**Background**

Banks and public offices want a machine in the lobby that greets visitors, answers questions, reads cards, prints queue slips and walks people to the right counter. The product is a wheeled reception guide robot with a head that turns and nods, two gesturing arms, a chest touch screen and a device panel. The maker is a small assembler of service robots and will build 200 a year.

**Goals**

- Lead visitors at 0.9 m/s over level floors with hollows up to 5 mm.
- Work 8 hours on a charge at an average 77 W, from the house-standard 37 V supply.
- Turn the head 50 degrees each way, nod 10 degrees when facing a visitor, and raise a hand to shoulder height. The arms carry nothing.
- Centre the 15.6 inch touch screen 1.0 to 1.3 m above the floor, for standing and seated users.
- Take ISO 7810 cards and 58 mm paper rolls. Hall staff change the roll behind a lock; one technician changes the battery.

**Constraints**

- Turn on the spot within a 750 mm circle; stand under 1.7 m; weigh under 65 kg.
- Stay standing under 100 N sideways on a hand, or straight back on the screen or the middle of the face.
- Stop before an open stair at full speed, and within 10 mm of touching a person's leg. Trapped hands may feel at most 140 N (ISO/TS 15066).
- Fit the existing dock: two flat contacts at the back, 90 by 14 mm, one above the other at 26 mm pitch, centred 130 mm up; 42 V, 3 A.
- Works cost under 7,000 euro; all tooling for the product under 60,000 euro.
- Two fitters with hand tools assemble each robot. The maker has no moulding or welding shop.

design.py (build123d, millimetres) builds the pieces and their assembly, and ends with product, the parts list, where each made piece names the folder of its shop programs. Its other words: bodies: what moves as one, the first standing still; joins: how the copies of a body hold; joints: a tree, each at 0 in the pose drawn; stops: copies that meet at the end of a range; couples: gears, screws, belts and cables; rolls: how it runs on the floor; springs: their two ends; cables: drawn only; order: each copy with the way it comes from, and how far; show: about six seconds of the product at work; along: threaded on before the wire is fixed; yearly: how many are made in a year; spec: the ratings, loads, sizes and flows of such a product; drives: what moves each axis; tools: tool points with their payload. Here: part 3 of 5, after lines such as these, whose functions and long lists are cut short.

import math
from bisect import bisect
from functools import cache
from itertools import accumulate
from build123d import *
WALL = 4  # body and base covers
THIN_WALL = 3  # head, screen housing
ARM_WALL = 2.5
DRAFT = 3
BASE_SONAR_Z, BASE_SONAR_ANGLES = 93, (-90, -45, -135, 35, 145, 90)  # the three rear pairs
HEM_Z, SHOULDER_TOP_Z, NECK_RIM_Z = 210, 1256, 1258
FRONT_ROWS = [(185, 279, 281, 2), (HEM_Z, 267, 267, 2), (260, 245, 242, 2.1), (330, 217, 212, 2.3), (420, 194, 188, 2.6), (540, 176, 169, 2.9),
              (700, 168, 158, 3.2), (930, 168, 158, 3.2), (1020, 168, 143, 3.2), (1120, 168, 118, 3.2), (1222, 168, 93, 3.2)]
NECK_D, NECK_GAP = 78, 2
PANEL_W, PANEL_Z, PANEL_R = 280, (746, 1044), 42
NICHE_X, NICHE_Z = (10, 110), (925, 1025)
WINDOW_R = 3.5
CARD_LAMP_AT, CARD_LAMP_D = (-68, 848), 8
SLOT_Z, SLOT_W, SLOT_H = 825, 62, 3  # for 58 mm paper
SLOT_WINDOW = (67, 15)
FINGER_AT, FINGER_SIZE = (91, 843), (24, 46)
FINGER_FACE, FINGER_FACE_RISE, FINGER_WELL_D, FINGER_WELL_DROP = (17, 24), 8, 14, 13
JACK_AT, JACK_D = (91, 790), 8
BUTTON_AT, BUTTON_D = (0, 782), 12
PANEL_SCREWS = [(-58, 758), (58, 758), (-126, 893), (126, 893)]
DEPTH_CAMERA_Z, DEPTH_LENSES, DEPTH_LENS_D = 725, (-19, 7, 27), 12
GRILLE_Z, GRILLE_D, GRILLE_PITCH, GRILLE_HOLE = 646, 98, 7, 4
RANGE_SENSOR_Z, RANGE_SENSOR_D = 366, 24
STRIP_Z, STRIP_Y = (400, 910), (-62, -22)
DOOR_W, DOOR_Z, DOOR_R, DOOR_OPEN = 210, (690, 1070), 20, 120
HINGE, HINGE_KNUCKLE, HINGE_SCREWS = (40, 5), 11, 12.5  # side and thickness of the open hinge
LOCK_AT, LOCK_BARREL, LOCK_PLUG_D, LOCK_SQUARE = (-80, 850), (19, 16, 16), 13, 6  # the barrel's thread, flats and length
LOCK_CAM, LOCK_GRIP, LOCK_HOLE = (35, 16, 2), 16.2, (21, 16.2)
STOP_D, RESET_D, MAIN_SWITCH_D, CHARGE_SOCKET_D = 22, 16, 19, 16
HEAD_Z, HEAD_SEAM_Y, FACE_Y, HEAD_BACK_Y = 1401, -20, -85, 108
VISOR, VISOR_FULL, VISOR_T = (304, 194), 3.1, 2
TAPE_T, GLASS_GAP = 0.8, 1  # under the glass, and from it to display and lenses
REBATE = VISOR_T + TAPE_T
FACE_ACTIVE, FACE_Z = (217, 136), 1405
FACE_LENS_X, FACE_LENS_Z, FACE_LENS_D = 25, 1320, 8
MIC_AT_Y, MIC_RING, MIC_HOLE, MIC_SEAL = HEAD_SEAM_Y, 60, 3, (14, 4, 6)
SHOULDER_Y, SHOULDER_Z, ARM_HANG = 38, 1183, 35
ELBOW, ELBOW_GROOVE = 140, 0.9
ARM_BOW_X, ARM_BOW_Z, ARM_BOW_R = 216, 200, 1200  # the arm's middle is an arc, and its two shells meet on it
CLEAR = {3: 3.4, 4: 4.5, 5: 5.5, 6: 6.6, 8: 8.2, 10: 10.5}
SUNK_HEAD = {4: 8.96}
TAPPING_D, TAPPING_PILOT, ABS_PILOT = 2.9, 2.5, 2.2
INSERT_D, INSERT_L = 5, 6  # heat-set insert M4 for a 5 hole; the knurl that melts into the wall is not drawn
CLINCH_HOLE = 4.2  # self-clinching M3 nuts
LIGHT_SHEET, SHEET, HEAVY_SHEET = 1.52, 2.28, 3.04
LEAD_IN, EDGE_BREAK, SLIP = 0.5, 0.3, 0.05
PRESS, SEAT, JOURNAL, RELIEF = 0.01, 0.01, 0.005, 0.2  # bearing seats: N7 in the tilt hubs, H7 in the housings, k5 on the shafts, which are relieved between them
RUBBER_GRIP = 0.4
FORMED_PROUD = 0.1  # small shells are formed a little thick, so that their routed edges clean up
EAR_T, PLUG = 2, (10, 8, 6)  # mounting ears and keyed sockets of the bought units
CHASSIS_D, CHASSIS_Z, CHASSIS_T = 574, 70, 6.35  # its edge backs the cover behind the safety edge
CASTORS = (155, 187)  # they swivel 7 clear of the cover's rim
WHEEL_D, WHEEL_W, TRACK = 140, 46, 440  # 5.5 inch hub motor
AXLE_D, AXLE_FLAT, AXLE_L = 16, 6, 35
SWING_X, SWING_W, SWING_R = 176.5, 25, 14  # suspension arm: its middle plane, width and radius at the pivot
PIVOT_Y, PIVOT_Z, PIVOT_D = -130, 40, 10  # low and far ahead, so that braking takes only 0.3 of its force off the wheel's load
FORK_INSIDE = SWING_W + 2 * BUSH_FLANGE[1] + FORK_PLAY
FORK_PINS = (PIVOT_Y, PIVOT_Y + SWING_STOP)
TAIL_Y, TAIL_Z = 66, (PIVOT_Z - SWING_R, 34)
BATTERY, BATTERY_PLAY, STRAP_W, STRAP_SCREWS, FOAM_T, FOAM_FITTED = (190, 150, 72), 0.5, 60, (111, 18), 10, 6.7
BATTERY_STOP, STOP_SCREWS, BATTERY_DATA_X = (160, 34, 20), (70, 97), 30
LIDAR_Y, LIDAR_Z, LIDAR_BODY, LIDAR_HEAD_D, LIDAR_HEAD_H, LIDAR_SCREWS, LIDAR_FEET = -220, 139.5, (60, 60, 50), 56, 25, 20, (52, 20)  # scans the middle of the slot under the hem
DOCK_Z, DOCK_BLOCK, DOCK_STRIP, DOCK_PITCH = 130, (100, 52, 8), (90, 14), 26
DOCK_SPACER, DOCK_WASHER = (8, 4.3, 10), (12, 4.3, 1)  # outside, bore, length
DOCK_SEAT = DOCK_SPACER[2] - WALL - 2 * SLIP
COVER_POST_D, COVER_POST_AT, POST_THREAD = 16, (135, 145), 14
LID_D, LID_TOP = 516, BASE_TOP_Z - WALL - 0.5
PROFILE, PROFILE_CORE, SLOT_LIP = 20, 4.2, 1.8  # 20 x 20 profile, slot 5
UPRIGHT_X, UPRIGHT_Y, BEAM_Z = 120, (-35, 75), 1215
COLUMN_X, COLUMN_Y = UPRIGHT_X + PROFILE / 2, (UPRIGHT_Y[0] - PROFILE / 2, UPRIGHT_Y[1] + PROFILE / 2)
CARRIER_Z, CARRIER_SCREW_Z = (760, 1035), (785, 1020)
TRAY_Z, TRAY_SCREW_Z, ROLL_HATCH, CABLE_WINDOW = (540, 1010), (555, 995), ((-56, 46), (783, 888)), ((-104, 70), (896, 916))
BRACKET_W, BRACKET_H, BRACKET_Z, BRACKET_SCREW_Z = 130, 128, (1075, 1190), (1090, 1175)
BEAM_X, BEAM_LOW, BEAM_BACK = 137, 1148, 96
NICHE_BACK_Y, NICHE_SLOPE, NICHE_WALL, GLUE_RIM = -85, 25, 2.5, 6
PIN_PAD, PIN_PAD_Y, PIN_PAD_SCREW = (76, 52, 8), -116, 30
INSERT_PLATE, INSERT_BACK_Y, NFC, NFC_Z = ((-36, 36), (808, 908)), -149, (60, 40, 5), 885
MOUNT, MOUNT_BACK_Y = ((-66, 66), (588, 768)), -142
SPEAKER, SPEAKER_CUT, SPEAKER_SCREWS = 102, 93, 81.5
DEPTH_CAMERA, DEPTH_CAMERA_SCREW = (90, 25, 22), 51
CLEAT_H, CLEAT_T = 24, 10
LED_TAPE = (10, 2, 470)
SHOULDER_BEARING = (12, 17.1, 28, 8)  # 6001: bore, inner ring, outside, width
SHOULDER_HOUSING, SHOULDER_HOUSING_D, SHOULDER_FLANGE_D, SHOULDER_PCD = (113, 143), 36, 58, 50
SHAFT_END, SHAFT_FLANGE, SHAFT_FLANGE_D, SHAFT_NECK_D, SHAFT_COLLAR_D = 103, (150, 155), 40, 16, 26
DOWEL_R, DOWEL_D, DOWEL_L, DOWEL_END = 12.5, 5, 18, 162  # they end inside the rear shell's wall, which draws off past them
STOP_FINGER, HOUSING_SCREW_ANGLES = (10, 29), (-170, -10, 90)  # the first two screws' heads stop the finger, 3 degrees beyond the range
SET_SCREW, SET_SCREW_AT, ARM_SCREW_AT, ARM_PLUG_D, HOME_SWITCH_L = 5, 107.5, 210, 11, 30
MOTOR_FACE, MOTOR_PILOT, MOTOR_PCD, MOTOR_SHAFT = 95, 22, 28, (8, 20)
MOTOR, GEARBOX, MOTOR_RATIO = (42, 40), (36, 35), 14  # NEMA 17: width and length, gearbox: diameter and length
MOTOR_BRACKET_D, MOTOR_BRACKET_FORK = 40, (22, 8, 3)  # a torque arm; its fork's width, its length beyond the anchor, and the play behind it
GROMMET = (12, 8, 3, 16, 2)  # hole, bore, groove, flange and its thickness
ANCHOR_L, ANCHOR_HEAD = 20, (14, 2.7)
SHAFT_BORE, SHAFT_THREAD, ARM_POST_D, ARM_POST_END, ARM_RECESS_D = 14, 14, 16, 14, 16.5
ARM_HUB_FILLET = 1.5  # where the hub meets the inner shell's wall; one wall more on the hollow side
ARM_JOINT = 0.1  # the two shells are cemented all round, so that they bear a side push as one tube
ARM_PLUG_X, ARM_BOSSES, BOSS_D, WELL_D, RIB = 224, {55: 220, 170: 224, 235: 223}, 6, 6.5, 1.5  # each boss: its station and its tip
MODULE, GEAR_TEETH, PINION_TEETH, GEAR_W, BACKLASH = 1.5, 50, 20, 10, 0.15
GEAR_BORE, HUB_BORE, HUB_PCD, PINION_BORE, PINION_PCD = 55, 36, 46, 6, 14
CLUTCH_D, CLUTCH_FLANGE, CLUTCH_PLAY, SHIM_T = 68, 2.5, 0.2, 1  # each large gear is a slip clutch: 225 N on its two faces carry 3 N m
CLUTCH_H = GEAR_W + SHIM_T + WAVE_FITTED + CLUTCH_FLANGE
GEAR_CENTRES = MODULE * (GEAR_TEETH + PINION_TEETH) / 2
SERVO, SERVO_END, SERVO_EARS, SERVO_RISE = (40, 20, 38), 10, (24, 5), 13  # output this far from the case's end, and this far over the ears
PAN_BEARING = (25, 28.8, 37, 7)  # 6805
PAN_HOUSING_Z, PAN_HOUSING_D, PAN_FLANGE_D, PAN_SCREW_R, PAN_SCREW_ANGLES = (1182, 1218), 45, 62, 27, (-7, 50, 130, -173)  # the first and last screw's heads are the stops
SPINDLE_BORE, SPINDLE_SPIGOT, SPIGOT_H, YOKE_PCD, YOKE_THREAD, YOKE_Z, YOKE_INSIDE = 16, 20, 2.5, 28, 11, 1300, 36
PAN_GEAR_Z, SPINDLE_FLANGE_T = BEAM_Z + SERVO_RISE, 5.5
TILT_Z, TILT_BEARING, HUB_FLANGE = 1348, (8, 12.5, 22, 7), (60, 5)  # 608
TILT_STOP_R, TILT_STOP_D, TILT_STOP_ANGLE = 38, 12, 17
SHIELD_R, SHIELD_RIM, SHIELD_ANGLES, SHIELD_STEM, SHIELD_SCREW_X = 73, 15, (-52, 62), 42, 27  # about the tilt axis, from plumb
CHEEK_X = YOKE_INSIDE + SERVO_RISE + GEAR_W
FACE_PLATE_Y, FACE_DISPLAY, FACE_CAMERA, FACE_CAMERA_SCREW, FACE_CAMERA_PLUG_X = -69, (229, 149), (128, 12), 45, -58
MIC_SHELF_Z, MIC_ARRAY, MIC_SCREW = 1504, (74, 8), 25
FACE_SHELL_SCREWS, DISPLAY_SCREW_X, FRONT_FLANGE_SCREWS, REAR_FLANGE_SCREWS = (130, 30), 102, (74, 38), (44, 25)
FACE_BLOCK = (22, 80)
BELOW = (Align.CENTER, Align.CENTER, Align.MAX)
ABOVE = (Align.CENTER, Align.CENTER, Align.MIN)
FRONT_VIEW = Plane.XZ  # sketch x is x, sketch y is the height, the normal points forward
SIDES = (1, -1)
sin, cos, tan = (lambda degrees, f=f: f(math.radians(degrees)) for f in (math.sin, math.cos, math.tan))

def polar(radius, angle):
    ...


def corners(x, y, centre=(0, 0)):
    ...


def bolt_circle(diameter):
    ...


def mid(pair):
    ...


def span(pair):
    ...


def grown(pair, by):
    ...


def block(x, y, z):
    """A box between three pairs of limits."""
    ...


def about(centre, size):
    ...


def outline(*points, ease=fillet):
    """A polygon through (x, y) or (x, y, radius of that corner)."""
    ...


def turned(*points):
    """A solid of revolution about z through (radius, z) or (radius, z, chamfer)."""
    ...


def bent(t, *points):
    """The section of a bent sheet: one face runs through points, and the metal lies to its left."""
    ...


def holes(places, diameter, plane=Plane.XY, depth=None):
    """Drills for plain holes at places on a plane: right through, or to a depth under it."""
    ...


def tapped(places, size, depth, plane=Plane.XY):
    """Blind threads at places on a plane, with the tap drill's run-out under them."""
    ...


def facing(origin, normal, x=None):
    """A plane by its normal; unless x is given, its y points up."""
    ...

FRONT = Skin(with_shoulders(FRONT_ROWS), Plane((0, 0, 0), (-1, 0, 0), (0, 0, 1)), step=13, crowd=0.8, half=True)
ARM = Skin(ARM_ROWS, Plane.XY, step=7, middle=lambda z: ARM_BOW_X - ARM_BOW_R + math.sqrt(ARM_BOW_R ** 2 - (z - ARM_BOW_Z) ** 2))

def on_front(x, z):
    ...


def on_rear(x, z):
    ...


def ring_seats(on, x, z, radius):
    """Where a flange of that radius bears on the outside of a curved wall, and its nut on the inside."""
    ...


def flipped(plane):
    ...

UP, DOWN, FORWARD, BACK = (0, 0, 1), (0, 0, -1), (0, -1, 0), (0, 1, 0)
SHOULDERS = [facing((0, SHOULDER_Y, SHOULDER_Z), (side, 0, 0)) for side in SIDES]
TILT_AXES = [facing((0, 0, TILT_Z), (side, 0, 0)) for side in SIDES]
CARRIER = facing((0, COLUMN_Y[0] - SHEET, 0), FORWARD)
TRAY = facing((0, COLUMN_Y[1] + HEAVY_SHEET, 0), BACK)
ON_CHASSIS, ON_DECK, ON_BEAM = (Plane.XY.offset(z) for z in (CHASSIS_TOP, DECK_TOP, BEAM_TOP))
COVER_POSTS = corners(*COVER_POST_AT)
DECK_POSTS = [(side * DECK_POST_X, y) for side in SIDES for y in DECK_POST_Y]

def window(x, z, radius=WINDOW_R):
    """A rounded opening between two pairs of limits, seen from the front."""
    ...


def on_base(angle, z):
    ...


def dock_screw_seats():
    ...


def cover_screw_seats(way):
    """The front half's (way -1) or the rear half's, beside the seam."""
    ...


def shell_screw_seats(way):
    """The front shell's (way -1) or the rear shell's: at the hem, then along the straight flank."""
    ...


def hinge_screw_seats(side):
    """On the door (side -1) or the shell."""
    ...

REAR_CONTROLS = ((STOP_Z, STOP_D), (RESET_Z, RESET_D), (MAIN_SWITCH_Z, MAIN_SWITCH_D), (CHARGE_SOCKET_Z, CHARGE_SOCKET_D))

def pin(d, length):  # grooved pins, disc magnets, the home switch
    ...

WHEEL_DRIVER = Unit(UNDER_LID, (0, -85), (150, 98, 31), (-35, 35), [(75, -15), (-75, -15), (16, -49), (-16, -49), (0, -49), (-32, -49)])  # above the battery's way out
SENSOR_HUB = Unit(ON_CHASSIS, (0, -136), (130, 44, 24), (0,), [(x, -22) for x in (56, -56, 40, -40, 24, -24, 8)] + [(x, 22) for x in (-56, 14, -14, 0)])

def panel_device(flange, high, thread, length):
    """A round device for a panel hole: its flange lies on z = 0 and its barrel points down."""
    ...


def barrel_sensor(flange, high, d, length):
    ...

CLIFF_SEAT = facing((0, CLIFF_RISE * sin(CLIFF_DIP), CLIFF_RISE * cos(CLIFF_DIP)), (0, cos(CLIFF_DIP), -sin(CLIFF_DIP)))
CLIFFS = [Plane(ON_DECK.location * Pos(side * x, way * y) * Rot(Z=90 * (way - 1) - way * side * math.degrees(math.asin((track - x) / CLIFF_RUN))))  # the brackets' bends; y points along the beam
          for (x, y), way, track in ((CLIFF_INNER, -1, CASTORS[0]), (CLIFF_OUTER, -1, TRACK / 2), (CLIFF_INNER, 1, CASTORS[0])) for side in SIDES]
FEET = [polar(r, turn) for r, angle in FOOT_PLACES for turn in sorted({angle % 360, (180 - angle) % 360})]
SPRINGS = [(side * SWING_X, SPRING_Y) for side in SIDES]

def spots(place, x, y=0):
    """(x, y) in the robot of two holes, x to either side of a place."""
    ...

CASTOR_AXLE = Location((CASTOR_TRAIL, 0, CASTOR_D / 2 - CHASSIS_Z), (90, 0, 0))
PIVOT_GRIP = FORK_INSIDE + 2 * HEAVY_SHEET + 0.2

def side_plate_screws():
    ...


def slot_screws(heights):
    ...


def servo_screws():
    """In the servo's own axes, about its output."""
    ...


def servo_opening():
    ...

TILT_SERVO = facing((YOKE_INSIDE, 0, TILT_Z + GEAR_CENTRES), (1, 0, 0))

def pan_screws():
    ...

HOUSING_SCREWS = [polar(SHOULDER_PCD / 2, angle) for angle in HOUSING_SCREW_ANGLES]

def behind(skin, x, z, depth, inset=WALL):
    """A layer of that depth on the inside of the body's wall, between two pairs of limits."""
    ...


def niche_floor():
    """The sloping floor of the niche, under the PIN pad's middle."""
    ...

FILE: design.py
def make_pin_niche():
    def room(more):
        with BuildPart() as shape:
            with BuildSketch(FRONT_VIEW.offset(-NICHE_BACK_Y - more)):
                add(window(grown(NICHE_X, more), grown(NICHE_Z, more), WINDOW_R + more))
            extrude(amount=100)
            split(bisect_by=niche_floor().offset(-more))
        return shape.part
    with BuildPart() as niche:
        add(room(NICHE_WALL))
        add(FRONT.solid(WALL + 1), mode=Mode.INTERSECT)
        add(behind(FRONT, grown(NICHE_X, GLUE_RIM), grown(NICHE_Z, GLUE_RIM), NICHE_WALL))
        add(room(0), mode=Mode.SUBTRACT)
        add(holes(spots(Location(), PIN_PAD_SCREW), CLEAR[3], niche_floor(), 4) + holes([(0, 0)], 16, niche_floor(), 4), mode=Mode.SUBTRACT)
    return niche.part


def make_pin_pad():
    with BuildPart() as pad:
        Box(*PIN_PAD, align=ABOVE)
        fillet(pad.edges().filter_by(Axis.Z), 3)
        with BuildSketch(Plane.XY.offset(PIN_PAD[2])):
            with GridLocations(17, 12, 4, 4):
                RectangleRounded(14, 9, 1.5)
        extrude(amount=1.5)
        Box(*PLUG, align=BELOW)
        add(holes(spots(Location(), PIN_PAD_SCREW), 3, flipped(Plane.XY), 6), mode=Mode.SUBTRACT)
    return pad.part


def make_slot_insert():
    """Fills the panel's window round the paper slot, with a hood above and a lip below; its back carries the contactless reader."""
    face, (width, high) = -FRONT_ROWS[-4][2], [s - 0.6 for s in SLOT_WINDOW]
    with BuildPart() as insert:
        add(block(INSERT_PLATE[0], (face, INSERT_BACK_Y), INSERT_PLATE[1]))
        add(FRONT.solid(WALL), mode=Mode.INTERSECT)
        with BuildSketch(FRONT_VIEW.offset(-INSERT_BACK_Y)):
            add(window(*about((0, SLOT_Z), (width, high))))
        extrude(amount=INSERT_BACK_Y - face)
        with BuildSketch(Plane.YZ):
            add(outline((face, SLOT_Z + SLOT_H / 2), (face - 3, SLOT_Z + SLOT_H / 2), (face - 3, SLOT_Z + SLOT_H), (face, SLOT_Z + 2 * SLOT_H)))
        extrude(amount=SLOT_W / 2 - 1, both=True)
        add(block((-8, 8), (face - 2, face), (SLOT_Z - 1.5 * SLOT_H, SLOT_Z - SLOT_H / 2)))
        add(block((-SLOT_W / 2, SLOT_W / 2), (face, INSERT_BACK_Y), (SLOT_Z - SLOT_H / 2, SLOT_Z + SLOT_H / 2)), mode=Mode.SUBTRACT)
        with BuildSketch(Plane.YZ):  # a funnel leads the paper in
            add(outline((INSERT_BACK_Y - 6, SLOT_Z), (INSERT_BACK_Y, SLOT_Z - SLOT_H), (INSERT_BACK_Y, SLOT_Z + SLOT_H)))
        extrude(amount=SLOT_W / 2, both=True, mode=Mode.SUBTRACT)
    return insert.part


def make_nfc_reader():
    with BuildPart() as reader:
        Box(*NFC, align=ABOVE)
        with Locations((0, 0, NFC[2])):
            Box(*PLUG, align=ABOVE)
    return reader.part


def make_fingerprint_reader():
    seat = on_front(*FINGER_AT)
    with BuildPart() as reader:
        with BuildSketch(FRONT_VIEW.offset(-seat.origin.Y - 28)):
            add(window(*about(FINGER_AT, FINGER_SIZE)))
        extrude(amount=40)
        split(bisect_by=seat.offset(LEAD_IN), keep=Keep.BOTTOM)
        with BuildSketch(seat.offset(LEAD_IN)):
            with Locations((0, FINGER_FACE_RISE)):
                RectangleRounded(*FINGER_FACE, 6)  # the sensing face
        extrude(amount=-2, mode=Mode.SUBTRACT)
        add(holes([(0, -FINGER_WELL_DROP)], FINGER_WELL_D, seat.offset(1), 7), mode=Mode.SUBTRACT)  # the round well at its foot
    return reader.part


def screw_pilots(seats):
    return [seat.offset(-WALL - 13) * Rot(Z=37) * Solid.make_cylinder(TAPPING_PILOT / 2, 15) for seat in seats]


SENSOR_MOUNT = facing((0, MOUNT_BACK_Y, 0), BACK)  # seen from the back
DEPTH_CAMERA_X = mid((DEPTH_LENSES[0], DEPTH_LENSES[-1]))


def mount_screws():
    return corners(SPEAKER_SCREWS / 2, SPEAKER_SCREWS / 2, (0, GRILLE_Z)), spots(Pos(-DEPTH_CAMERA_X, DEPTH_CAMERA_Z), DEPTH_CAMERA_SCREW)


def make_sensor_mount():
    """Glued behind the grille: carries speaker and depth camera, and takes the waist panel's lower screws."""
    with BuildPart() as mount:
        with BuildSketch(SENSOR_MOUNT):
            add(window(*MOUNT, 10))
            with Locations((0, GRILLE_Z)):
                Circle(GRILLE_D / 2 + 1, mode=Mode.SUBTRACT)
            add(window(*about((-DEPTH_CAMERA_X, DEPTH_CAMERA_Z), (68, 18)), 6), mode=Mode.SUBTRACT)
            add(window((-48, 48), (PANEL_Z[0] - 4, MOUNT[1][1] + 10), 6), mode=Mode.SUBTRACT)
        extrude(amount=-40)
        add(FRONT.solid(WALL + SLIP), mode=Mode.INTERSECT)
        add(holes(sum(mount_screws(), []), TAPPING_PILOT, SENSOR_MOUNT, 9.5) + screw_pilots(on_front(*p) for p in PANEL_SCREWS[:2]), mode=Mode.SUBTRACT)
    return mount.part


def make_speaker():
    with BuildPart() as speaker:
        with BuildSketch():
            RectangleRounded(SPEAKER, SPEAKER, 10)
            Circle(SPEAKER_CUT / 2 - 2, mode=Mode.SUBTRACT)
        extrude(amount=EAR_T)
        add(turned((0, 15), (12, 19), (SPEAKER_CUT / 2 - 2, 1), (SPEAKER_CUT / 2, 1), (SPEAKER_CUT / 2, EAR_T), (30, 23), (30, 39, 1), (0, 39)))
        add(holes(corners(SPEAKER_SCREWS / 2, SPEAKER_SCREWS / 2), CLEAR[3]), mode=Mode.SUBTRACT)
    return speaker.part


def make_depth_camera():
    with BuildPart() as camera:
        Box(*DEPTH_CAMERA, align=ABOVE)
        with BuildSketch():
            SlotCenterToCenter(2 * DEPTH_CAMERA_SCREW, 10)
        extrude(amount=EAR_T)
        with Locations(*((DEPTH_CAMERA_X - x, 0) for x in DEPTH_LENSES)):
            Cylinder(DEPTH_LENS_D / 2, MOUNT_BACK_Y + FRONT_ROWS[-4][2] - 0.5, align=BELOW)
        with Locations((0, 0, DEPTH_CAMERA[2])):
            Box(*PLUG, align=ABOVE)
        add(holes(spots(Location(), DEPTH_CAMERA_SCREW), CLEAR[3]), mode=Mode.SUBTRACT)
    return camera.part


def cleat(on, ends, z, drills, t=CLEAT_T):
    """Glued behind the edge of an opening, where the body's wall stands upright."""
    seats = [on(ends[0] + span(ends) * k / 6, z) for k in range(7)]
    glued, free = ([tuple(seat.offset(-depth).origin)[:2] for seat in seats] for depth in (WALL, WALL + t))
    with BuildPart() as lug:
        with BuildSketch(Plane.XY.offset(z)) as section:
            with BuildLine():
                Spline(*glued)
                Polyline(glued[-1], free[-1], free[0], glued[0])
            make_face()
            fillet(section.vertices(), 2)
        extrude(amount=CLEAT_H / 2, both=True)
        add(drills, mode=Mode.SUBTRACT)
    return lug.part


@cache
def make_panel_cleat():
    x, z = PANEL_SCREWS[-1]
    return cleat(on_front, (x - 10, PANEL_W / 2 + 12), z, screw_pilots([on_front(x, z)]))


LOCK_SEATS = ring_seats(on_rear, *LOCK_AT, LOCK_BARREL[0] / 2 + 2)
LOCK = LOCK_SEATS[0].offset(FORMED_PROUD + SLIP), LOCK_SEATS[1]


def make_door_cleat():
    """The door shuts on its front, and the lock's cam runs up a ramp onto its back."""
    land = 2 * SLIP - LOCK_GRIP
    ramps = outline((-CLEAT_H, land + 5), (-CLEAT_H / 4, land), (CLEAT_H / 4, land), (CLEAT_H, land + 5), (CLEAT_H, 2 * land), (-CLEAT_H, 2 * land))
    sweep = LOCK[0] * Solid.extrude(Plane.YZ * ramps, (-LOCK_CAM[0] - 2, 0, 0))
    return cleat(on_rear, (-DOOR_W / 2 - 20, -DOOR_W / 2 + 6), LOCK_AT[1], [sweep], CLEAT_T + 2)


@cache
def hinge_leaf(side):
    """The pin runs along y; the door's leaf (side -1) has the middle knuckle."""
    (wide, t), r = HINGE, HINGE_KNUCKLE / 2
    knuckles = [(-wide / 2, -wide / 5), (wide / 5, wide / 2)] if side > 0 else [grown((-wide / 5, wide / 5), -0.1)]
    with BuildPart() as leaf:
        add(block(sorted((side * (r + 0.8), side * wide / 2)), (-wide / 2, wide / 2), (0, t)))
        fillet(leaf.edges().filter_by(Axis.Z).sort_by(lambda e: side * e.center().X)[-2:], 3)
        for y in knuckles:
            add([block(sorted((side, side * (r + 1))), y, (0, t)), Solid.make_cylinder(r, span(y), facing((0, y[0], r), BACK))])
        add(Solid.make_cylinder(2.5 - 0.02 * side, wide - 2, facing((0, 1 - wide / 2, r), BACK)), mode=Mode.ADD if side > 0 else Mode.SUBTRACT)
        with Locations(*((side * HINGE_SCREWS, k * HINGE_SCREWS, t) for k in SIDES)):
            CounterSinkHole(CLEAR[4] / 2, SUNK_HEAD[4] / 2, counter_sink_angle=90)
    return leaf.part


def make_lock_barrel():
    d, flats, length = LOCK_BARREL
    with BuildPart() as barrel:
        Cylinder(d / 2, length, align=BELOW)
        Box(d, flats, length, align=BELOW, mode=Mode.INTERSECT)
        add(turned((0, 0), (d / 2 + 2, 0), (d / 2 + 2, 2.5, 1), (0, 2.5)))
        Hole(LOCK_PLUG_D / 2 + SLIP)
    return barrel.part


def make_lock_plug():
    end = LOCK_GRIP + LOCK_CAM[2] - 0.1
    with BuildPart() as core:
        add(turned((0, -LOCK_GRIP), (LOCK_PLUG_D / 2, -LOCK_GRIP), (LOCK_PLUG_D / 2, 2.5), (0, 2.5)))
        Box(LOCK_SQUARE, LOCK_SQUARE, end, align=BELOW)
        Box(2.3, 7.8, 20, mode=Mode.SUBTRACT)  # keyway
        add(holes([(0, 0)], 4, flipped(Plane.XY.offset(-end)), 7), mode=Mode.SUBTRACT)
    return core.part

def make_lock_cam():
    length, wide, t = LOCK_CAM
    with BuildPart() as cam:
        with BuildSketch(Plane.XY.offset(-LOCK_GRIP)):
            add(outline((0, -wide / 2), (0, wide / 2), (-length, wide / 2, 3), (-length, -wide / 2, 3)))
            Circle(wide / 2)
            Rectangle(LOCK_SQUARE + 0.1, LOCK_SQUARE + 0.1, mode=Mode.SUBTRACT)
        extrude(amount=-t)
    return cam.part


def make_left_led_tape():
    """Stuck on the outside of the flank, it shines into the diffuser."""
    wide, t, length = LED_TAPE
    with BuildPart() as tape:
        add(block((100, 300), *about((mid(STRIP_Y), mid(STRIP_Z)), (wide, length))))
        add(FRONT.solid(-t), mode=Mode.INTERSECT)
        add(FRONT.solid(), mode=Mode.SUBTRACT)
    return tape.part


def make_right_led_tape():
    with BuildPart() as tape:
        add(make_left_led_tape())
        mirror(about=Plane.YZ, mode=Mode.REPLACE)
    return tape.part


def make_card_lamp():
    return panel_device(CARD_LAMP_D, 1.5, CARD_LAMP_D - 2, 10)


def make_headset_jack():
    return panel_device(JACK_D + 2, 1.5, JACK_D, 16)


def make_call_button():
    return panel_device(BUTTON_D + 2, 2, BUTTON_D, 20)


def make_range_sensor():
    return barrel_sensor(RANGE_SENSOR_D + 0.4, 1, RANGE_SENSOR_D + 0.4, 26)


def make_main_switch():
    return panel_device(MAIN_SWITCH_D + 3, 2, MAIN_SWITCH_D, 32)


def make_reset_button():
    return panel_device(RESET_D + 3, 2, RESET_D, 20)


def make_charge_socket():
    return panel_device(CHARGE_SOCKET_D + 3, 5, CHARGE_SOCKET_D, 18)


def make_home_switch():
    return pin(8, HOME_SWITCH_L)


def make_stop_button_body():
    return turned((0, -20), (11, -20, LEAD_IN), (11, 0), (15, 0), (15, 11, 1), (8.1, 11), (8.1, -6), (0, -6))


def make_stop_button_head():
    return Solid.revolve(Plane.XZ * outline((0, -1), (8, -1), (8, 18), (20, 20), (20, 32, 7), (0, 34)), 360, Axis.Z)


def make_stop_contacts():
    with BuildPart() as contacts:
        Cylinder(14.5, 18, align=ABOVE)
        with Locations((0, 0, 18)):
            Box(22, 38, 24, align=ABOVE)
        add(holes([(0, 0)], 22, flipped(Plane.XY), 17), mode=Mode.SUBTRACT)
    return contacts.part


# ---------------------------------------------------------------- Shoulders and arms; z is the distance from the body's centre plane
def bearing_housing(bearing, z, outside, flange_d, flange_z):
    """Two sliding seats, bored from either end down to a common shoulder; only the inner rings are pressed, so no fitting force passes the balls."""
    seat, width, (low, high) = bearing[2] + SEAT, bearing[3], z
    top = [(flange_d / 2, high, LEAD_IN)] if flange_z[1] == high else [(flange_d / 2, flange_z[1]), (outside / 2, flange_z[1]), (outside / 2, high, LEAD_IN)]
    return turned((seat / 2, low, LEAD_IN), (outside / 2, low, LEAD_IN), (outside / 2, flange_z[0]), (flange_d / 2, flange_z[0], LEAD_IN), *top, (seat / 2, high, LEAD_IN),
                  (seat / 2, high - width), (seat / 2 - 2, high - width), (seat / 2 - 2, low + width), (seat / 2, low + width))


def journal(bearing, z):
    """A shaft's outline through both bearings of a housing, relieved between them."""
    r, (low, high) = (bearing[0] + JOURNAL) / 2, grown(z, -bearing[3])
    return (r, low), (r - RELIEF, low + 1), (r - RELIEF, high - 1), (r, high), (r, z[1])


@cache
def make_shoulder_housing():
    with BuildPart() as housing:
        add(bearing_housing(SHOULDER_BEARING, SHOULDER_HOUSING, SHOULDER_HOUSING_D, SHOULDER_FLANGE_D, (BEAM_X, SHOULDER_HOUSING[1])))
        add(holes(HOUSING_SCREWS, CLEAR[4]), mode=Mode.SUBTRACT)
    return housing.part


def across_shaft(side, radius):
    """A plane that faces along the arm (side -1) or away from it, at the set screw."""
    return facing((0, side * radius, SET_SCREW_AT), (0, side, 0))


DOWELS = [(0, side * DOWEL_R) for side in SIDES]


@cache
def make_shoulder_shaft():
    r, (root, face), bore = (SHOULDER_BEARING[0] + JOURNAL) / 2, SHAFT_FLANGE, SHAFT_END + SHAFT_BORE
    with BuildPart() as shaft:
        add(turned((0, bore + MOTOR_SHAFT[0] / 2 * tan(31)), (MOTOR_SHAFT[0] / 2, bore), (MOTOR_SHAFT[0] / 2, SHAFT_END, LEAD_IN), (r, SHAFT_END, LEAD_IN), *journal(SHOULDER_BEARING, SHOULDER_HOUSING),
                   (SHAFT_NECK_D / 2, SHOULDER_HOUSING[1]), (SHAFT_NECK_D / 2, root), (SHAFT_FLANGE_D / 2, root, LEAD_IN), (SHAFT_FLANGE_D / 2, face, LEAD_IN), (0, face)))
        add(tapped([(0, 0)], 6, SHAFT_THREAD, Plane.XY.offset(face)) + holes(DOWELS, DOWEL_D, Plane.XY.offset(face), face - root), mode=Mode.SUBTRACT)
        add(holes([(0, 0)], SET_SCREW + 0.1, across_shaft(-1, r), r), mode=Mode.SUBTRACT)
    return shaft.part


@cache
def make_shoulder_stop():
    """Pinned behind the shaft's flange; its finger points along the arm."""
    wide, reach = STOP_FINGER
    with BuildPart() as finger:
        with BuildSketch():
            Circle(SHAFT_FLANGE_D / 2)
            add(outline((-wide / 2, 0), (-wide / 2, -reach, 2), (wide / 2, -reach, 2), (wide / 2, 0)))
            Circle(SHAFT_NECK_D / 2 + 0.15, mode=Mode.SUBTRACT)
        extrude(amount=CHASSIS_T)
        add(holes(DOWELS, DOWEL_D), mode=Mode.SUBTRACT)
    return finger.part


@cache
def make_shaft_collar():
    r, bore, nose = SHAFT_COLLAR_D / 2, (SHOULDER_BEARING[0] + SLIP / 2) / 2, SHOULDER_HOUSING[0]
    with BuildPart() as collar:
        add(turned((bore, SHAFT_END - 0.5, LEAD_IN), (r, SHAFT_END - 0.5, LEAD_IN), (r, nose - 0.8), (SHAFT_NECK_D / 2, nose - 0.8), (SHAFT_NECK_D / 2, nose), (bore, nose, LEAD_IN)))
        add(holes([(0, 0)], SET_SCREW, across_shaft(-1, r), r) + holes([(0, 0)], 4.1, across_shaft(1, r), 2), mode=Mode.SUBTRACT)  # set screw, magnet
    return collar.part


@cache
def make_motor_bracket():
    """A torque arm, seen from the robot's left. The motor rides on the shoulder shaft and finds its axis; the fork only keeps it from turning, through a rubber grommet on the front upright."""
    anchor, r, (wide, beyond, play) = UPRIGHT_Y[0] - SHOULDER_Y, MOTOR_BRACKET_D / 2, MOTOR_BRACKET_FORK
    with BuildPart() as bracket:
        with BuildSketch() as flat:
            Circle(r)
            add(outline((0, r), (anchor - beyond, wide / 2), (anchor - beyond, -wide / 2), (0, -r)))
            with Locations((anchor - beyond, 0)):
                SlotCenterToCenter(2 * (beyond + play), GROMMET[0], mode=Mode.SUBTRACT)
            fillet(flat.vertices().group_by(Axis.X)[0], 1.5)
        extrude(amount=HEAVY_SHEET)
        add(holes([(0, 0)], MOTOR_PILOT + 0.2) + holes(bolt_circle(MOTOR_PCD), CLEAR[3]), mode=Mode.SUBTRACT)
    return bracket.part


@cache
def make_anchor_sleeve():
    """Screwed to the upright's inner slot; its head keeps the grommet on."""
    r, (head, t) = (GROMMET[1] - SLIP) / 2, ANCHOR_HEAD
    with BuildPart() as anchor:
        add(turned((CLEAR[4] / 2, 0), (r, 0, 0.3), (r, ANCHOR_L - t), (head / 2, ANCHOR_L - t), (head / 2, ANCHOR_L, LEAD_IN), (CLEAR[4] / 2, ANCHOR_L)))
    return anchor.part


@cache
def make_shoulder_motor():
    with BuildPart() as motor:
        Cylinder(GEARBOX[0] / 2, GEARBOX[1], align=BELOW)
        Cylinder(MOTOR_PILOT / 2, 2, align=ABOVE)
        with BuildSketch(Plane.XY.offset(-GEARBOX[1])) as section:
            Rectangle(MOTOR[0], MOTOR[0])
            chamfer(section.vertices(), 4)
        extrude(amount=-MOTOR[1])
        with Locations(Location((0, -MOTOR[0] / 2, 6 - GEARBOX[1] - MOTOR[1]), (90, 0, 0))):
            Box(16, *PLUG[1:], align=ABOVE)
        add(holes(bolt_circle(MOTOR_PCD), 3, depth=7) + holes([(0, 0)], MOTOR_SHAFT[0] + 0.1, Plane.XY.offset(2), 12), mode=Mode.SUBTRACT)
    return motor.part


@cache
def make_motor_output():
    d, length = MOTOR_SHAFT
    with BuildPart() as output:
        add(turned((0, -9.9), (d / 2, -9.9), (d / 2, length, LEAD_IN), (0, length)))
        add(block((-d, d), (-d, 1 - d / 2), (5, length)), mode=Mode.SUBTRACT)
    return output.part


# The arms' own axes: x is the distance from the body's centre plane, z runs from the shoulder to the hand; way is 1 for the outer shell, -1 for the inner
def peg(y, z, tip, root, d, draft=1):
    """A cone along x, d across at its tip."""
    plane, length = facing((tip, y, z), (root - tip, 0, 0)), abs(root - tip)
    return Solid.make_cone(d / 2, d / 2 + length * tan(draft), length, plane) if draft else Solid.make_cylinder(d / 2, length, plane)


def arm_form(way, inset=0):
    """The arm, solid: with the hub on its inner side, or the plug's recess on its outer."""
    with BuildPart() as form:
        add(ARM.solid(inset))
        if way < 0:
            hub = peg(0, 0, SHAFT_FLANGE[1] + inset, ARM.middle(0) - 10, SHAFT_FLANGE_D - 2 * inset, 1.5)
            add(hub.fillet(ARM_WALL + 1 - inset, hub.faces().sort_by(Axis.X)[0].edges()))
            fillet(form.faces().filter_by(GeomType.CONE).edges().sort_by(Axis.X)[-1], ARM_HUB_FILLET + inset)
        else:
            add(peg(0, 0, ARM_PLUG_X - inset, ARM_PLUG_X + 12, ARM_RECESS_D + 2 * inset, DRAFT), mode=Mode.SUBTRACT)
        if not inset:
            waist = Solid.make_loft([ARM.section(ARM.run_at(ELBOW + k), ELBOW_GROOVE - abs(k)) for k in (-2, 0, 2)], ruled=True)
            add(block(*about((ARM_BOW_X, 0, ELBOW), (100, 100, 3))) - waist, mode=Mode.SUBTRACT)
    return form.part


ARM_ROOM = (130, 265), (-75, 75), (-75, 300)


def arm_side(way, beyond=False):
    """The room on a shell's side of its parting face, or beyond it."""
    bow = Solid.make_cylinder(ARM_BOW_R + way * ARM_JOINT / 2, 200, Plane((ARM_BOW_X - ARM_BOW_R, -100, ARM_BOW_Z), (-1, 0, 0), BACK))
    return block(*ARM_ROOM) - bow if (way > 0) != beyond else block(*ARM_ROOM) & bow


def arm_hollow(way):
    """All that lies inside a shell and beyond its parting face."""
    face, hub = SHAFT_FLANGE[1], DOWEL_END
    with BuildPart() as hollow:
        add([arm_side(way, beyond=True), arm_form(way, ARM_WALL)])
        if way > 0:
            add([peg(0, z, tip, tip + 20, BOSS_D) for z, tip in ARM_BOSSES.items()], mode=Mode.SUBTRACT)
            add([*(peg(0, z, tip + 8, tip - 1, ABS_PILOT, 0) for z, tip in ARM_BOSSES.items()), peg(0, 0, ARM_PLUG_X, ARM_PLUG_X - 5, ARM_POST_END + 0.2, 0)])
        else:
            add([peg(0, z, tip + RIB, face, WELL_D + 2 * RIB, 0.75) for z, tip in ARM_BOSSES.items()], mode=Mode.SUBTRACT)
            add([peg(*dowel, hub, face, DOWEL_D + 2 * RIB) for dowel in DOWELS], mode=Mode.SUBTRACT)
            add([cone for z, tip in ARM_BOSSES.items() for cone in (peg(0, z, tip, tip + 3, BOSS_D + 0.2), peg(0, z, tip - ARM_WALL, tip + 1, CLEAR[3], 0))])
            add([peg(0, 0, face, hub + 1, ARM_POST_END + 0.2, 0.5), *(peg(*dowel, face, hub + 1, DOWEL_D + 0.2, 0) for dowel in DOWELS)])
    return hollow.part


def screw_wells():
    return [peg(0, z, tip - ARM_WALL, ARM_ROOM[0][0] + 5, WELL_D, 0.75) for z, tip in ARM_BOSSES.items()]


@cache
def make_arm_inner_shell():
    with BuildPart() as shell:
        add(arm_form(-1))
        add(arm_hollow(-1), mode=Mode.SUBTRACT)
        add(screw_wells(), mode=Mode.SUBTRACT)
    return shell.part


@cache
def make_arm_outer_shell():
    with BuildPart() as shell:
        add(arm_form(1))
        add(arm_hollow(1), mode=Mode.SUBTRACT)
    return shell.part


@cache
def make_arm_post():
    """Bolted to the shaft, it holds both shells, so that a push on the hand loads their walls and not the hub's floor."""
    face, r, end = SHAFT_FLANGE[1], ARM_POST_D / 2, ARM_POST_END / 2
    inner, outer = face + ARM_WALL + 0.1, ARM_PLUG_X - ARM_WALL - 0.2
    with BuildPart() as stud:
        add(turned((CLEAR[6] / 2, face), (end, face, 0.3), (end, inner), (r, inner), (r, outer), (end, outer), (end, ARM_PLUG_X, 0.3), (ARM_PLUG_D / 2, ARM_PLUG_X, 0.3),
                   (ARM_PLUG_D / 2, ARM_SCREW_AT), (CLEAR[6] / 2, ARM_SCREW_AT)))
    return stud.part


@cache
def make_arm_plug():
    r = (ARM_PLUG_D + RUBBER_GRIP) / 2
    return turned((0, 0), (r - 2, 0), (r - 2, -7), (r, -7, LEAD_IN), (r, 0), (ARM_RECESS_D / 2 - 0.25, 0), (ARM_RECESS_D / 2 - 0.25, 1.8, LEAD_IN), (0, 1.8))


# ---------------------------------------------------------------- Neck and head frame
def spur_gear(teeth):
    """Involute teeth of 20 degrees, the first on +x."""
    pitch = MODULE * teeth / 2
    base, root, tip = pitch * cos(20), pitch - 1.25 * MODULE, pitch + MODULE

    def half(radius):
        pressure = math.acos(min(base / radius, 1))
        return math.degrees((math.pi * MODULE - 2 * BACKLASH) / 4 / pitch + tan(20) - math.radians(20) - math.tan(pressure) + pressure)
    radii = [root + (tip - root) * k / 5 for k in range(6)]
    edges = []
    for k in range(teeth):
        middle = 360 * k / teeth
        rising, falling = ([Vector(*polar(r, middle + way * half(r))) for r in radii] for way in (-1, 1))
        edges += [Edge.make_spline(rising), Edge.make_three_point_arc(rising[-1], polar(tip, middle), falling[-1]), Edge.make_spline(falling[::-1]),
                  Edge.make_three_point_arc(falling[0], polar(root, middle + 180 / teeth), polar(root, middle + 360 / teeth - half(root)))]
    return Face(Wire(edges))


def gear_blank(teeth, bore):
    tip = MODULE * (teeth / 2 + 1)
    return turned((bore / 2, 0, LEAD_IN), (tip, 0), (tip, GEAR_W), (bore / 2, GEAR_W, LEAD_IN))


def gear(teeth, bore, screws=()):
    with BuildPart() as wheel:
        with BuildSketch():
            add(spur_gear(teeth))
            Circle(bore / 2, mode=Mode.SUBTRACT)
        extrude(amount=GEAR_W)
        chamfer(wheel.edges().filter_by(lambda e: e.is_closed), LEAD_IN)
        if screws:
            add(holes(screws, CLEAR[3]), mode=Mode.SUBTRACT)
    return wheel.part


HORN_SCREWS = [(side * PINION_PCD / 2, 0) for side in SIDES]


@cache
def make_neck_gear():
    """Runs free on its clutch hub, and drives by the friction of its faces."""
    return gear(GEAR_TEETH, GEAR_BORE)


@cache
def make_clutch_hub():
    """Screwed down solid, so that its length alone sets the wave spring's force."""
    boss, under_flange = (GEAR_BORE - CLUTCH_PLAY) / 2, CLUTCH_H - CLUTCH_FLANGE
    with BuildPart() as hub:
        add(turned((HUB_BORE / 2, 0, LEAD_IN), (boss, 0, LEAD_IN), (boss, under_flange), (CLUTCH_D / 2, under_flange), (CLUTCH_D / 2, CLUTCH_H, LEAD_IN), (HUB_BORE / 2, CLUTCH_H, LEAD_IN)))
        add(holes(bolt_circle(HUB_PCD), CLEAR[4]), mode=Mode.SUBTRACT)
    return hub.part


@cache
def make_neck_pinion():
    return gear(PINION_TEETH, PINION_BORE, HORN_SCREWS)


@cache
def make_servo_case():
    """z = 0 is the ears' face toward the output."""
    (length, width, high), top = SERVO, SERVO_RISE - 5
    with BuildPart() as case:
        with Locations((length / 2 - SERVO_END, 0, top)):
            Box(length, width, high, align=BELOW)
        fillet(case.edges().filter_by(Axis.Z), 2)
        with Locations((length / 2 - SERVO_END, 0)):
            Box(2 * SERVO_EARS[0] + 6.5, width - 1, 2.5, align=BELOW)
        with Locations((length / 2, 0, top - high)):
            Box(*PLUG, align=BELOW)
        add(holes(servo_screws(), CLEAR[3], depth=2.5) + holes([(0, 0)], 6.1, Plane.XY.offset(top), 6), mode=Mode.SUBTRACT)
    return case.part


@cache
def make_servo_output():
    """z = 0 is the horn's face."""
    with BuildPart() as horn:
        add(turned((0, -10.9), (3, -10.9), (3, -4.7), (9.8, -4.7), (9.8, 0), (PINION_BORE / 2 - SLIP, 0), (PINION_BORE / 2 - SLIP, 2, 0.3), (0, 2)))
        add(holes(HORN_SCREWS, 3), mode=Mode.SUBTRACT)
    return horn.part


def make_pan_housing():
    with BuildPart() as housing:
        add(bearing_housing(PAN_BEARING, PAN_HOUSING_Z, PAN_HOUSING_D, PAN_FLANGE_D, (BEAM_Z - 6, BEAM_Z)))
        add(holes(pan_screws(), 3), mode=Mode.SUBTRACT)
    return housing.part


PAN_STOP = (0, -PAN_SCREW_R)


def make_pan_spindle():
    bore, seat, shoulder, neck, (low, high) = SPINDLE_BORE / 2, (PAN_BEARING[0] + JOURNAL) / 2, PAN_BEARING[1] / 2 - 0.4, (HUB_BORE - SLIP) / 2, PAN_HOUSING_Z
    groove, spigot = 11.95, (SPINDLE_SPIGOT - 0.2) / 2  # groove for DIN 471 25 x 1.2
    with BuildPart() as spindle:
        add(turned((bore, low - 4, 1), (seat, low - 4, LEAD_IN), (seat, low - 1.2), (groove, low - 1.2), (groove, low + 0.1), (seat, low + 0.1), *journal(PAN_BEARING, PAN_HOUSING_Z),
                   (shoulder, high), (shoulder, PAN_GEAR_Z - SPINDLE_FLANGE_T), (CLUTCH_D / 2, PAN_GEAR_Z - SPINDLE_FLANGE_T), (CLUTCH_D / 2, PAN_GEAR_Z), (neck, PAN_GEAR_Z), (neck, YOKE_Z, LEAD_IN),
                   (spigot, YOKE_Z), (spigot, YOKE_Z + SPIGOT_H, LEAD_IN), (bore, YOKE_Z + SPIGOT_H, 1)))
        add(holes([*bolt_circle(HUB_PCD), PAN_STOP], 4) + tapped(bolt_circle(YOKE_PCD), 4, YOKE_THREAD, Plane.XY.offset(YOKE_Z)), mode=Mode.SUBTRACT)
    return spindle.part


COLLAR_Z, COLLAR_FLOOR, SHIELD_Z = PAN_GEAR_Z + CLUTCH_H, 4, NECK_RIM_Z - ARM_WALL


def make_neck_collar():
    """The clutch screws' heads centre and turn it, and the shield's foot keeps it down."""
    bore, r, high = HUB_PCD / 2 - 1, NECK_D / 2, SHIELD_Z - 0.2 - COLLAR_Z
    with BuildPart() as collar:
        add(turned((bore, 0), (r, 0, 1), (r, high, 1), (r - ARM_WALL, high), (r - ARM_WALL, COLLAR_FLOOR), (bore, COLLAR_FLOOR)))
        add(holes(bolt_circle(HUB_PCD), 7.4), mode=Mode.SUBTRACT)
    return collar.part


def shield_form(inset=0):
    """A drum about the tilt axis, on a flat stem."""
    with BuildPart() as form:
        with BuildSketch(Plane.XY.offset(NECK_RIM_Z)):
            Circle(NECK_D / 2 - 0.5 - inset)
            Rectangle(NECK_D, SHIELD_STEM - 2 * inset, mode=Mode.INTERSECT)
        extrude(amount=YOKE_Z - NECK_RIM_Z)
        with Locations(TILT_AXES[0]):
            Cylinder(SHIELD_R - inset, NECK_D - 2 * inset)
    return form.part


def make_neck_shield():
    """Fills the head's slot at every tilt to a gap under 5, so that no finger gets in; its foot closes the collar."""
    (front_tip, front_root), (rear_tip, rear_root) = ([(r * sin(angle), TILT_Z - r * cos(angle)) for r in (SHIELD_R + 10, SHIELD_R - SHIELD_RIM)] for angle in SHIELD_ANGLES)
    with BuildPart() as shield:
        add(shield_form())
        add(shield_form(ARM_WALL), mode=Mode.SUBTRACT)
        with Locations((0, 0, SHIELD_Z)):
            Cylinder(NECK_D / 2, ARM_WALL, align=ABOVE)
        add([block(sorted((side * (SHIELD_SCREW_X - 5), side * (NECK_D / 2 - 1.5))), (-4.5, 4.5), (NECK_RIM_Z, YOKE_Z)) for side in SIDES])
        with BuildSketch(Plane.YZ):
            add(outline((front_tip[0], SHIELD_Z), (rear_tip[0], SHIELD_Z), rear_tip, rear_root, (25, YOKE_Z), (-25, YOKE_Z), front_root, front_tip))
        extrude(amount=NECK_D, both=True, mode=Mode.INTERSECT)
        add(holes([(0, 0)], HUB_BORE + 0.6) + holes(spots(Location(), SHIELD_SCREW_X), TAPPING_PILOT, Plane.XY.offset(YOKE_Z), 12), mode=Mode.SUBTRACT)
    return shield.part


YOKE_OUTSIDE = YOKE_INSIDE + HEAVY_SHEET


def make_yoke():
    top, half, back = TILT_Z + GEAR_CENTRES + 18, 22, TILT_STOP_R + 9
    with BuildPart() as yoke:
        with BuildSketch(Plane.XZ):
            add(bent(HEAVY_SHEET, (-YOKE_OUTSIDE, TILT_Z + 16), (-YOKE_OUTSIDE, YOKE_Z), (YOKE_OUTSIDE, YOKE_Z), (YOKE_OUTSIDE, top)))
        extrude(amount=back, both=True)
        with BuildSketch(Plane.YZ):
            add(outline((-half, YOKE_Z), (half, YOKE_Z), (half, YOKE_Z + 16, 4), (back, TILT_Z - 9, 4), (back, top, 5), (-half, top, 5)))
        extrude(amount=YOKE_OUTSIDE, both=True, mode=Mode.INTERSECT)
        with BuildSketch(TILT_SERVO):
            add(servo_opening())
        extrude(amount=HEAVY_SHEET, mode=Mode.SUBTRACT)
        add(holes([(0, 0)], SPINDLE_SPIGOT) + holes(bolt_circle(YOKE_PCD), CLEAR[4]) + holes([(0, 0)], CLEAR[8], TILT_AXES[0]), mode=Mode.SUBTRACT)
        add(holes(servo_screws(), 3, TILT_SERVO) + holes([(TILT_STOP_R, 0)], CLEAR[6], TILT_AXES[0], YOKE_OUTSIDE), mode=Mode.SUBTRACT)
        add(holes(spots(Location(), SHIELD_SCREW_X), CLEAR[3]), mode=Mode.SUBTRACT)
    return yoke.part


HUB_X = CHEEK_X + SHEET + HUB_FLANGE[1]
TILT_BEARING_X = HUB_X - TILT_BEARING[3]


@cache
def make_tilt_hub():
    seat, spigot, inner = (TILT_BEARING[2] - PRESS) / 2, (HUB_BORE - SLIP) / 2, CHEEK_X - GEAR_W + 1
    with BuildPart() as hub:
        add(turned((seat - 2, inner), (spigot, inner, LEAD_IN), (spigot, CHEEK_X + SHEET), (HUB_FLANGE[0] / 2, CHEEK_X + SHEET), (HUB_FLANGE[0] / 2, HUB_X, LEAD_IN),
                   (seat, HUB_X, LEAD_IN), (seat, TILT_BEARING_X), (seat - 2, TILT_BEARING_X)))
        add(holes(bolt_circle(HUB_PCD), 4), mode=Mode.SUBTRACT)
    return hub.part


@cache
def make_tilt_spacer():
    with BuildPart() as spacer:
        add(turned((CLEAR[8] / 2, YOKE_OUTSIDE), (6, YOKE_OUTSIDE, 0.3), (6, TILT_BEARING_X, 0.3), (CLEAR[8] / 2, TILT_BEARING_X)))
    return spacer.part


def make_tilt_stop():
    """Stands out from the yoke into the right cheek's curved slot."""
    with BuildPart() as stud:
        add(turned((0, YOKE_OUTSIDE), (TILT_STOP_D / 2, YOKE_OUTSIDE, 0.3), (TILT_STOP_D / 2, CHEEK_X + SHEET + 2, LEAD_IN), (0, CHEEK_X + SHEET + 2)))
        add(tapped([(0, 0)], 6, POST_THREAD, flipped(Plane.XY.offset(YOKE_OUTSIDE))), mode=Mode.SUBTRACT)
    return stud.part


@cache
def make_head_cheek():
    """The left one, with z from the head's middle; turned over, it is the right one."""
    back, drop, flange = HEAD_BACK_Y - THIN_WALL, HEAD_Z - TILT_Z, FRONT_FLANGE_SCREWS[0] + 10
    half = [(FACE_PLATE_Y, 50), (FACE_PLATE_Y + 14, 50, 4), (-30, drop + 36, 10), (50, drop + 36, 10), (back - 16, 36, 4), (back, 36)]
    with BuildPart() as cheek:
        with BuildSketch():
            add(bent(SHEET, (REAR_FLANGE_SCREWS[0] - 9, back - SHEET), (CHEEK_X, back - SHEET), (CHEEK_X, FACE_PLATE_Y), (flange, FACE_PLATE_Y)))
        extrude(amount=100, both=True)
        with BuildSketch(Plane.YZ):
            add(outline(*half, *((y, -z, *r) for y, z, *r in reversed(half))))
            RectangleRounded(70, 42, 12, mode=Mode.SUBTRACT)  # the pinion goes in here
            for side in SIDES:
                with Locations((0, side * drop)):
                    Circle(HUB_BORE / 2 + 0.1, mode=Mode.SUBTRACT)
                    SlotArc(Edge.make_three_point_arc(*(polar(TILT_STOP_R, k * TILT_STOP_ANGLE) for k in (-1, 0, 1))), TILT_STOP_D + 1, mode=Mode.SUBTRACT)
        extrude(amount=flange, mode=Mode.INTERSECT)
        add(holes([(y, z + side * drop) for side in SIDES for y, z in bolt_circle(HUB_PCD)], CLEAR[4], Plane.YZ), mode=Mode.SUBTRACT)
        add(holes([(FRONT_FLANGE_SCREWS[0], side * FRONT_FLANGE_SCREWS[1]) for side in SIDES], CLEAR[3], FRONT_VIEW), mode=Mode.SUBTRACT)
        add(holes([(REAR_FLANGE_SCREWS[0], side * REAR_FLANGE_SCREWS[1]) for side in SIDES], CLINCH_HOLE, FRONT_VIEW), mode=Mode.SUBTRACT)
    return cheek.part


FACE = facing((0, FACE_PLATE_Y - SHEET, 0), FORWARD)


def display_screws():
    return corners(*FRONT_FLANGE_SCREWS, (0, HEAD_Z)), spots(Pos(0, HEAD_Z), DISPLAY_SCREW_X)


def make_face_plate():
    shelf, wide, low = MIC_ARRAY[0] / 2 + 5, FACE_SHELL_SCREWS[0] + 9, FACE_LENS_Z - 10
    half = [(shelf, MIC_SHELF_Z), (shelf, MIC_SHELF_Z - 16, 4), (95, MIC_SHELF_Z - 16, 8), (wide, HEAD_Z + 40, 8), (wide, HEAD_Z - 40, 8), (72, low, 8)]
    with BuildPart() as plate:
        with BuildSketch(Plane.YZ):
            add(bent(SHEET, (MIC_AT_Y + shelf, MIC_SHELF_Z), (FACE_PLATE_Y - SHEET, MIC_SHELF_Z), (FACE_PLATE_Y - SHEET, low)))
        extrude(amount=wide, both=True)
        with BuildSketch(FRONT_VIEW):
            add(outline(*half, *((-x, z, *r) for x, z, *r in reversed(half))))
            add(window((-48, 48), (FACE_Z - 55, FACE_Z + 55), 12), mode=Mode.SUBTRACT)
            add(window(*about((FACE_CAMERA_PLUG_X, FACE_LENS_Z), (14, 11)), 2), mode=Mode.SUBTRACT)
        extrude(amount=100, both=True, mode=Mode.INTERSECT)
        add(holes([*sum(display_screws(), []), *spots(Pos(0, FACE_LENS_Z), FACE_CAMERA_SCREW)], CLEAR[3], FRONT_VIEW), mode=Mode.SUBTRACT)
        add(holes(corners(*FACE_SHELL_SCREWS, (0, HEAD_Z)), CLEAR[4], FRONT_VIEW), mode=Mode.SUBTRACT)
        add(holes(spots(Pos(0, MIC_AT_Y), MIC_SCREW), CLEAR[3]) + holes([(0, MIC_AT_Y)], 18), mode=Mode.SUBTRACT)
    return plate.part


FACE_DEPTH = FACE.origin.Y - FACE_Y
BEHIND_GLASS = FACE_DEPTH - VISOR_T - GLASS_GAP


@cache
def make_face_block():
    """Glued behind the face on each side of the display, and screwed to the face plate from behind: no screw loads the shell's wall."""
    with BuildPart() as pad:
        with BuildSketch():
            RectangleRounded(*FACE_BLOCK, 4)
        extrude(amount=FACE_DEPTH - REBATE - THIN_WALL)
        add(holes([(0, side * FACE_SHELL_SCREWS[1]) for side in SIDES], INSERT_D), mode=Mode.SUBTRACT)
    return pad.part


def make_face_display():
    with BuildPart() as display:
        with BuildSketch():
            add(window(*about((0, FACE_Z), FACE_DISPLAY)))
        extrude(amount=BEHIND_GLASS - 0.5)
        with Locations((0, FACE_Z)):
            Box(*FACE_ACTIVE, BEHIND_GLASS, align=ABOVE)
            Box(16, *PLUG[1:], align=BELOW)
        add(holes(sum(display_screws(), []), 3, Plane.XY.offset(7), 7), mode=Mode.SUBTRACT)
    return display.part


def make_face_camera():
    with BuildPart() as camera:
        Box(*FACE_CAMERA, 7, align=ABOVE)
        with GridLocations(2 * FACE_LENS_X, 0, 2, 1):
            Cylinder(FACE_LENS_D / 2, BEHIND_GLASS, align=ABOVE)
        with Locations((FACE_CAMERA_PLUG_X, 0)):
            Box(*PLUG, align=BELOW)
        add(holes(spots(Location(), FACE_CAMERA_SCREW), 3), mode=Mode.SUBTRACT)
    return camera.part


def make_microphone_array():
    with BuildPart() as array:
        Cylinder(MIC_ARRAY[0] / 2, MIC_ARRAY[1], align=ABOVE)
        add(holes(bolt_circle(MIC_RING), MIC_HOLE, Plane.XY.offset(MIC_ARRAY[1]), 1.5), mode=Mode.SUBTRACT)  # the capsules
        Box(*PLUG, align=BELOW)
        add(holes(spots(Location(), MIC_SCREW), 3, flipped(Plane.XY), 6), mode=Mode.SUBTRACT)
    return array.part


# ---------------------------------------------------------------- Where each copy goes; of a pair, the robot's left (+x) comes first
def on(plane, places, lift=0):
    return [plane.location * Pos(x, y, lift) for x, y in places]


def under(plane, places, depth=0):
    """Seats on a plane's far side."""
    return [seat * Rot(X=180) for seat in on(plane, places, -depth)]


def each(planes, places=((0, 0),), lift=0):
    return [seat for plane in planes for seat in on(plane, places, lift)]


def turned_over(z):
    """From the left flank to the right one, upside down about that height."""
    return Pos(Z=z) * Rot(Y=180) * Pos(Z=-z)


HERE, BOTH_WAYS = [Location()], [Location(), Rot(Z=180)]
CASTOR_SEATS = [Location((x, y, CHASSIS_Z), (0, 0, 90)) for x, y in corners(*CASTORS)]
WHEELS = [facing((side * TRACK / 2, 0, WHEEL_D / 2), (side, 0, 0)) for side in SIDES]
PIVOTS = [facing((side * (SWING_X - FORK_INSIDE / 2 - HEAVY_SHEET), y, PIVOT_Z), (-side, 0, 0)) for side in SIDES for y in FORK_PINS]
CLAMP_Z = WHEEL_D / 2 + AXLE_FLAT
GUIDES = on(Plane.XY, SPRINGS, TAIL_Z[1]) + under(ON_CHASSIS, SPRINGS, CHASSIS_T)
CLIFF_SEATS = [Plane(bend.location * CLIFF_SEAT.location) for bend in CLIFFS]
CONTACT_FACE = DOCK_SEAT + HEAVY_SHEET
CONTACT_WASHERS = [flipped(seat).offset(DOCK_SPACER[2] - DOCK_SEAT) for seat in dock_screw_seats()]
CONTACT_NUTS = [seat.offset(DOCK_WASHER[2]) for seat in CONTACT_WASHERS]
HINGE_SEATS = hinge_screw_seats(-1) + hinge_screw_seats(1)
COVER_SCREWS = [cover_screw_seats(way)[k] for k in range(4) for way in SIDES]
FLANKS = [facing((side * (COLUMN_X + HEAVY_SHEET), 0, 0), (side, 0, 0)) for side in SIDES]
SHAFTS = [Plane(axis.location * Rot(Z=-side * ARM_HANG)) for axis, side in zip(SHOULDERS, SIDES)]
ARMS = [Pos(0, SHOULDER_Y, SHOULDER_Z) * Rot(X=180 - ARM_HANG) * Rot(Z=turn) for turn in (0, 180)]
HORNS = [Plane((0, GEAR_CENTRES, PAN_GEAR_Z)), TILT_SERVO.offset(SERVO_RISE)]
CLUTCHES = [Plane.XY.offset(PAN_GEAR_Z), flipped(TILT_AXES[0].offset(CHEEK_X))]  # the faces that the large gears are pressed on
ANCHORS = [facing((side * (UPRIGHT_X - PROFILE / 2 - ANCHOR_L), UPRIGHT_Y[0], SHOULDER_Z), (-side, 0, 0)) for side in SIDES]
HEAD_BACK = facing((0, HEAD_BACK_Y, 0), BACK)
SHELL_SCREWS = {way: shell_screw_seats(way) for way in SIDES}
JACK, BUTTON = ring_seats(on_front, *JACK_AT, JACK_D / 2 + 2), ring_seats(on_front, *BUTTON_AT, BUTTON_D / 2 + 2)
STOP, RESET, MAIN_SWITCH, CHARGE_SOCKET = (ring_seats(on_rear, 0, z, d / 2 + 4) for z, d in REAR_CONTROLS)

SLOT_SCREWS = {  # seats, what lies under them, and their length
    "Side plate screw": ([facing((side * (COLUMN_X + HEAVY_SHEET), y, z), (side, 0, 0)).location for side in SIDES for y, z in side_plate_screws()], HEAVY_SHEET, 8),
    "Carrier screw": (on(CARRIER, slot_screws(CARRIER_SCREW_Z)), SHEET, 8),
    "Bracket screw": (on(CARRIER, slot_screws(BRACKET_SCREW_Z)), SHEET, 8),
    "Tray screw": (on(TRAY, slot_screws(TRAY_SCREW_Z)), HEAVY_SHEET, 8),
    "Anchor screw": (each(ANCHORS), ANCHOR_L, 25)}

AT = {
    "Chassis": [Pos(Z=CHASSIS_Z)], "Ballast plate": [Pos(Z=CHASSIS_Z)], "Safety foot": on(Plane.XY, FEET),
    "Castor head": CASTOR_SEATS, "Castor fork": CASTOR_SEATS, "Castor wheel": [seat * CASTOR_AXLE for seat in CASTOR_SEATS],
    "Hub stator": each(WHEELS), "Hub wheel": each(WHEELS),
    "Suspension arm": [Plane.YZ.offset(side * SWING_X).location for side in SIDES],
    "Pivot bush": [facing((side * SWING_X + k * SWING_W / 2, PIVOT_Y, PIVOT_Z), (k, 0, 0)).location for side in SIDES for k in SIDES],
    "Axle clamp": [Pos(side * SWING_X, 0, CLAMP_Z) for side in SIDES],
    "Pivot fork": [Pos(side * SWING_X, 0, CHASSIS_Z) for side in SIDES],
    "Pivot pin": each(PIVOTS), "Pivot circlip": [flipped(pivot).location * Pos(Z=PIVOT_GRIP + 0.1) for pivot in PIVOTS],
    "Suspension spring": on(Plane.XY, SPRINGS, TAIL_Z[1]), "Spring guide": GUIDES,
    "Battery stop": [ON_CHASSIS.location * turn for turn in BOTH_WAYS[::-1]], "Battery": each([ON_CHASSIS]), "Battery strap": each([ON_CHASSIS]),
    "Battery pad": each([ON_CHASSIS], lift=BATTERY[2] + FOAM_FITTED),
    "Battery thumb screw": on(ON_CHASSIS, corners(*STOP_SCREWS)[::2], SHEET),
    "Wheel driver": each([WHEEL_DRIVER.plane]), "Sensor hub": each([SENSOR_HUB.plane]),
    "Lidar bracket": on(ON_CHASSIS, [(0, LIDAR_Y)]), "Lidar": [Pos(0, LIDAR_Y, LIDAR_Z)],
    "Cliff bracket": each(CLIFFS), "Cliff sensor": each(CLIFF_SEATS), "Cliff nut": each(map(flipped, CLIFF_SEATS), lift=LIGHT_SHEET),
    "Cover post": on(ON_CHASSIS, COVER_POSTS), "Deck post": on(ON_CHASSIS, DECK_POSTS),
    "Cover block": BOTH_WAYS, "Base lid": [Pos(Z=LID_TOP - LIGHT_SHEET)],
    "Base front cover": HERE, "Base rear cover": HERE, "Base sonar": each(on_base(angle, BASE_SONAR_Z) for angle in BASE_SONAR_ANGLES),
    "Dock block": each([on_base(90, DOCK_Z)]), "Dock contact": each(dock_screw_seats(), lift=CONTACT_FACE),
    "Contact spacer": each(dock_screw_seats(), lift=DOCK_SEAT - DOCK_SPACER[2]), "Contact washer": each(CONTACT_WASHERS),
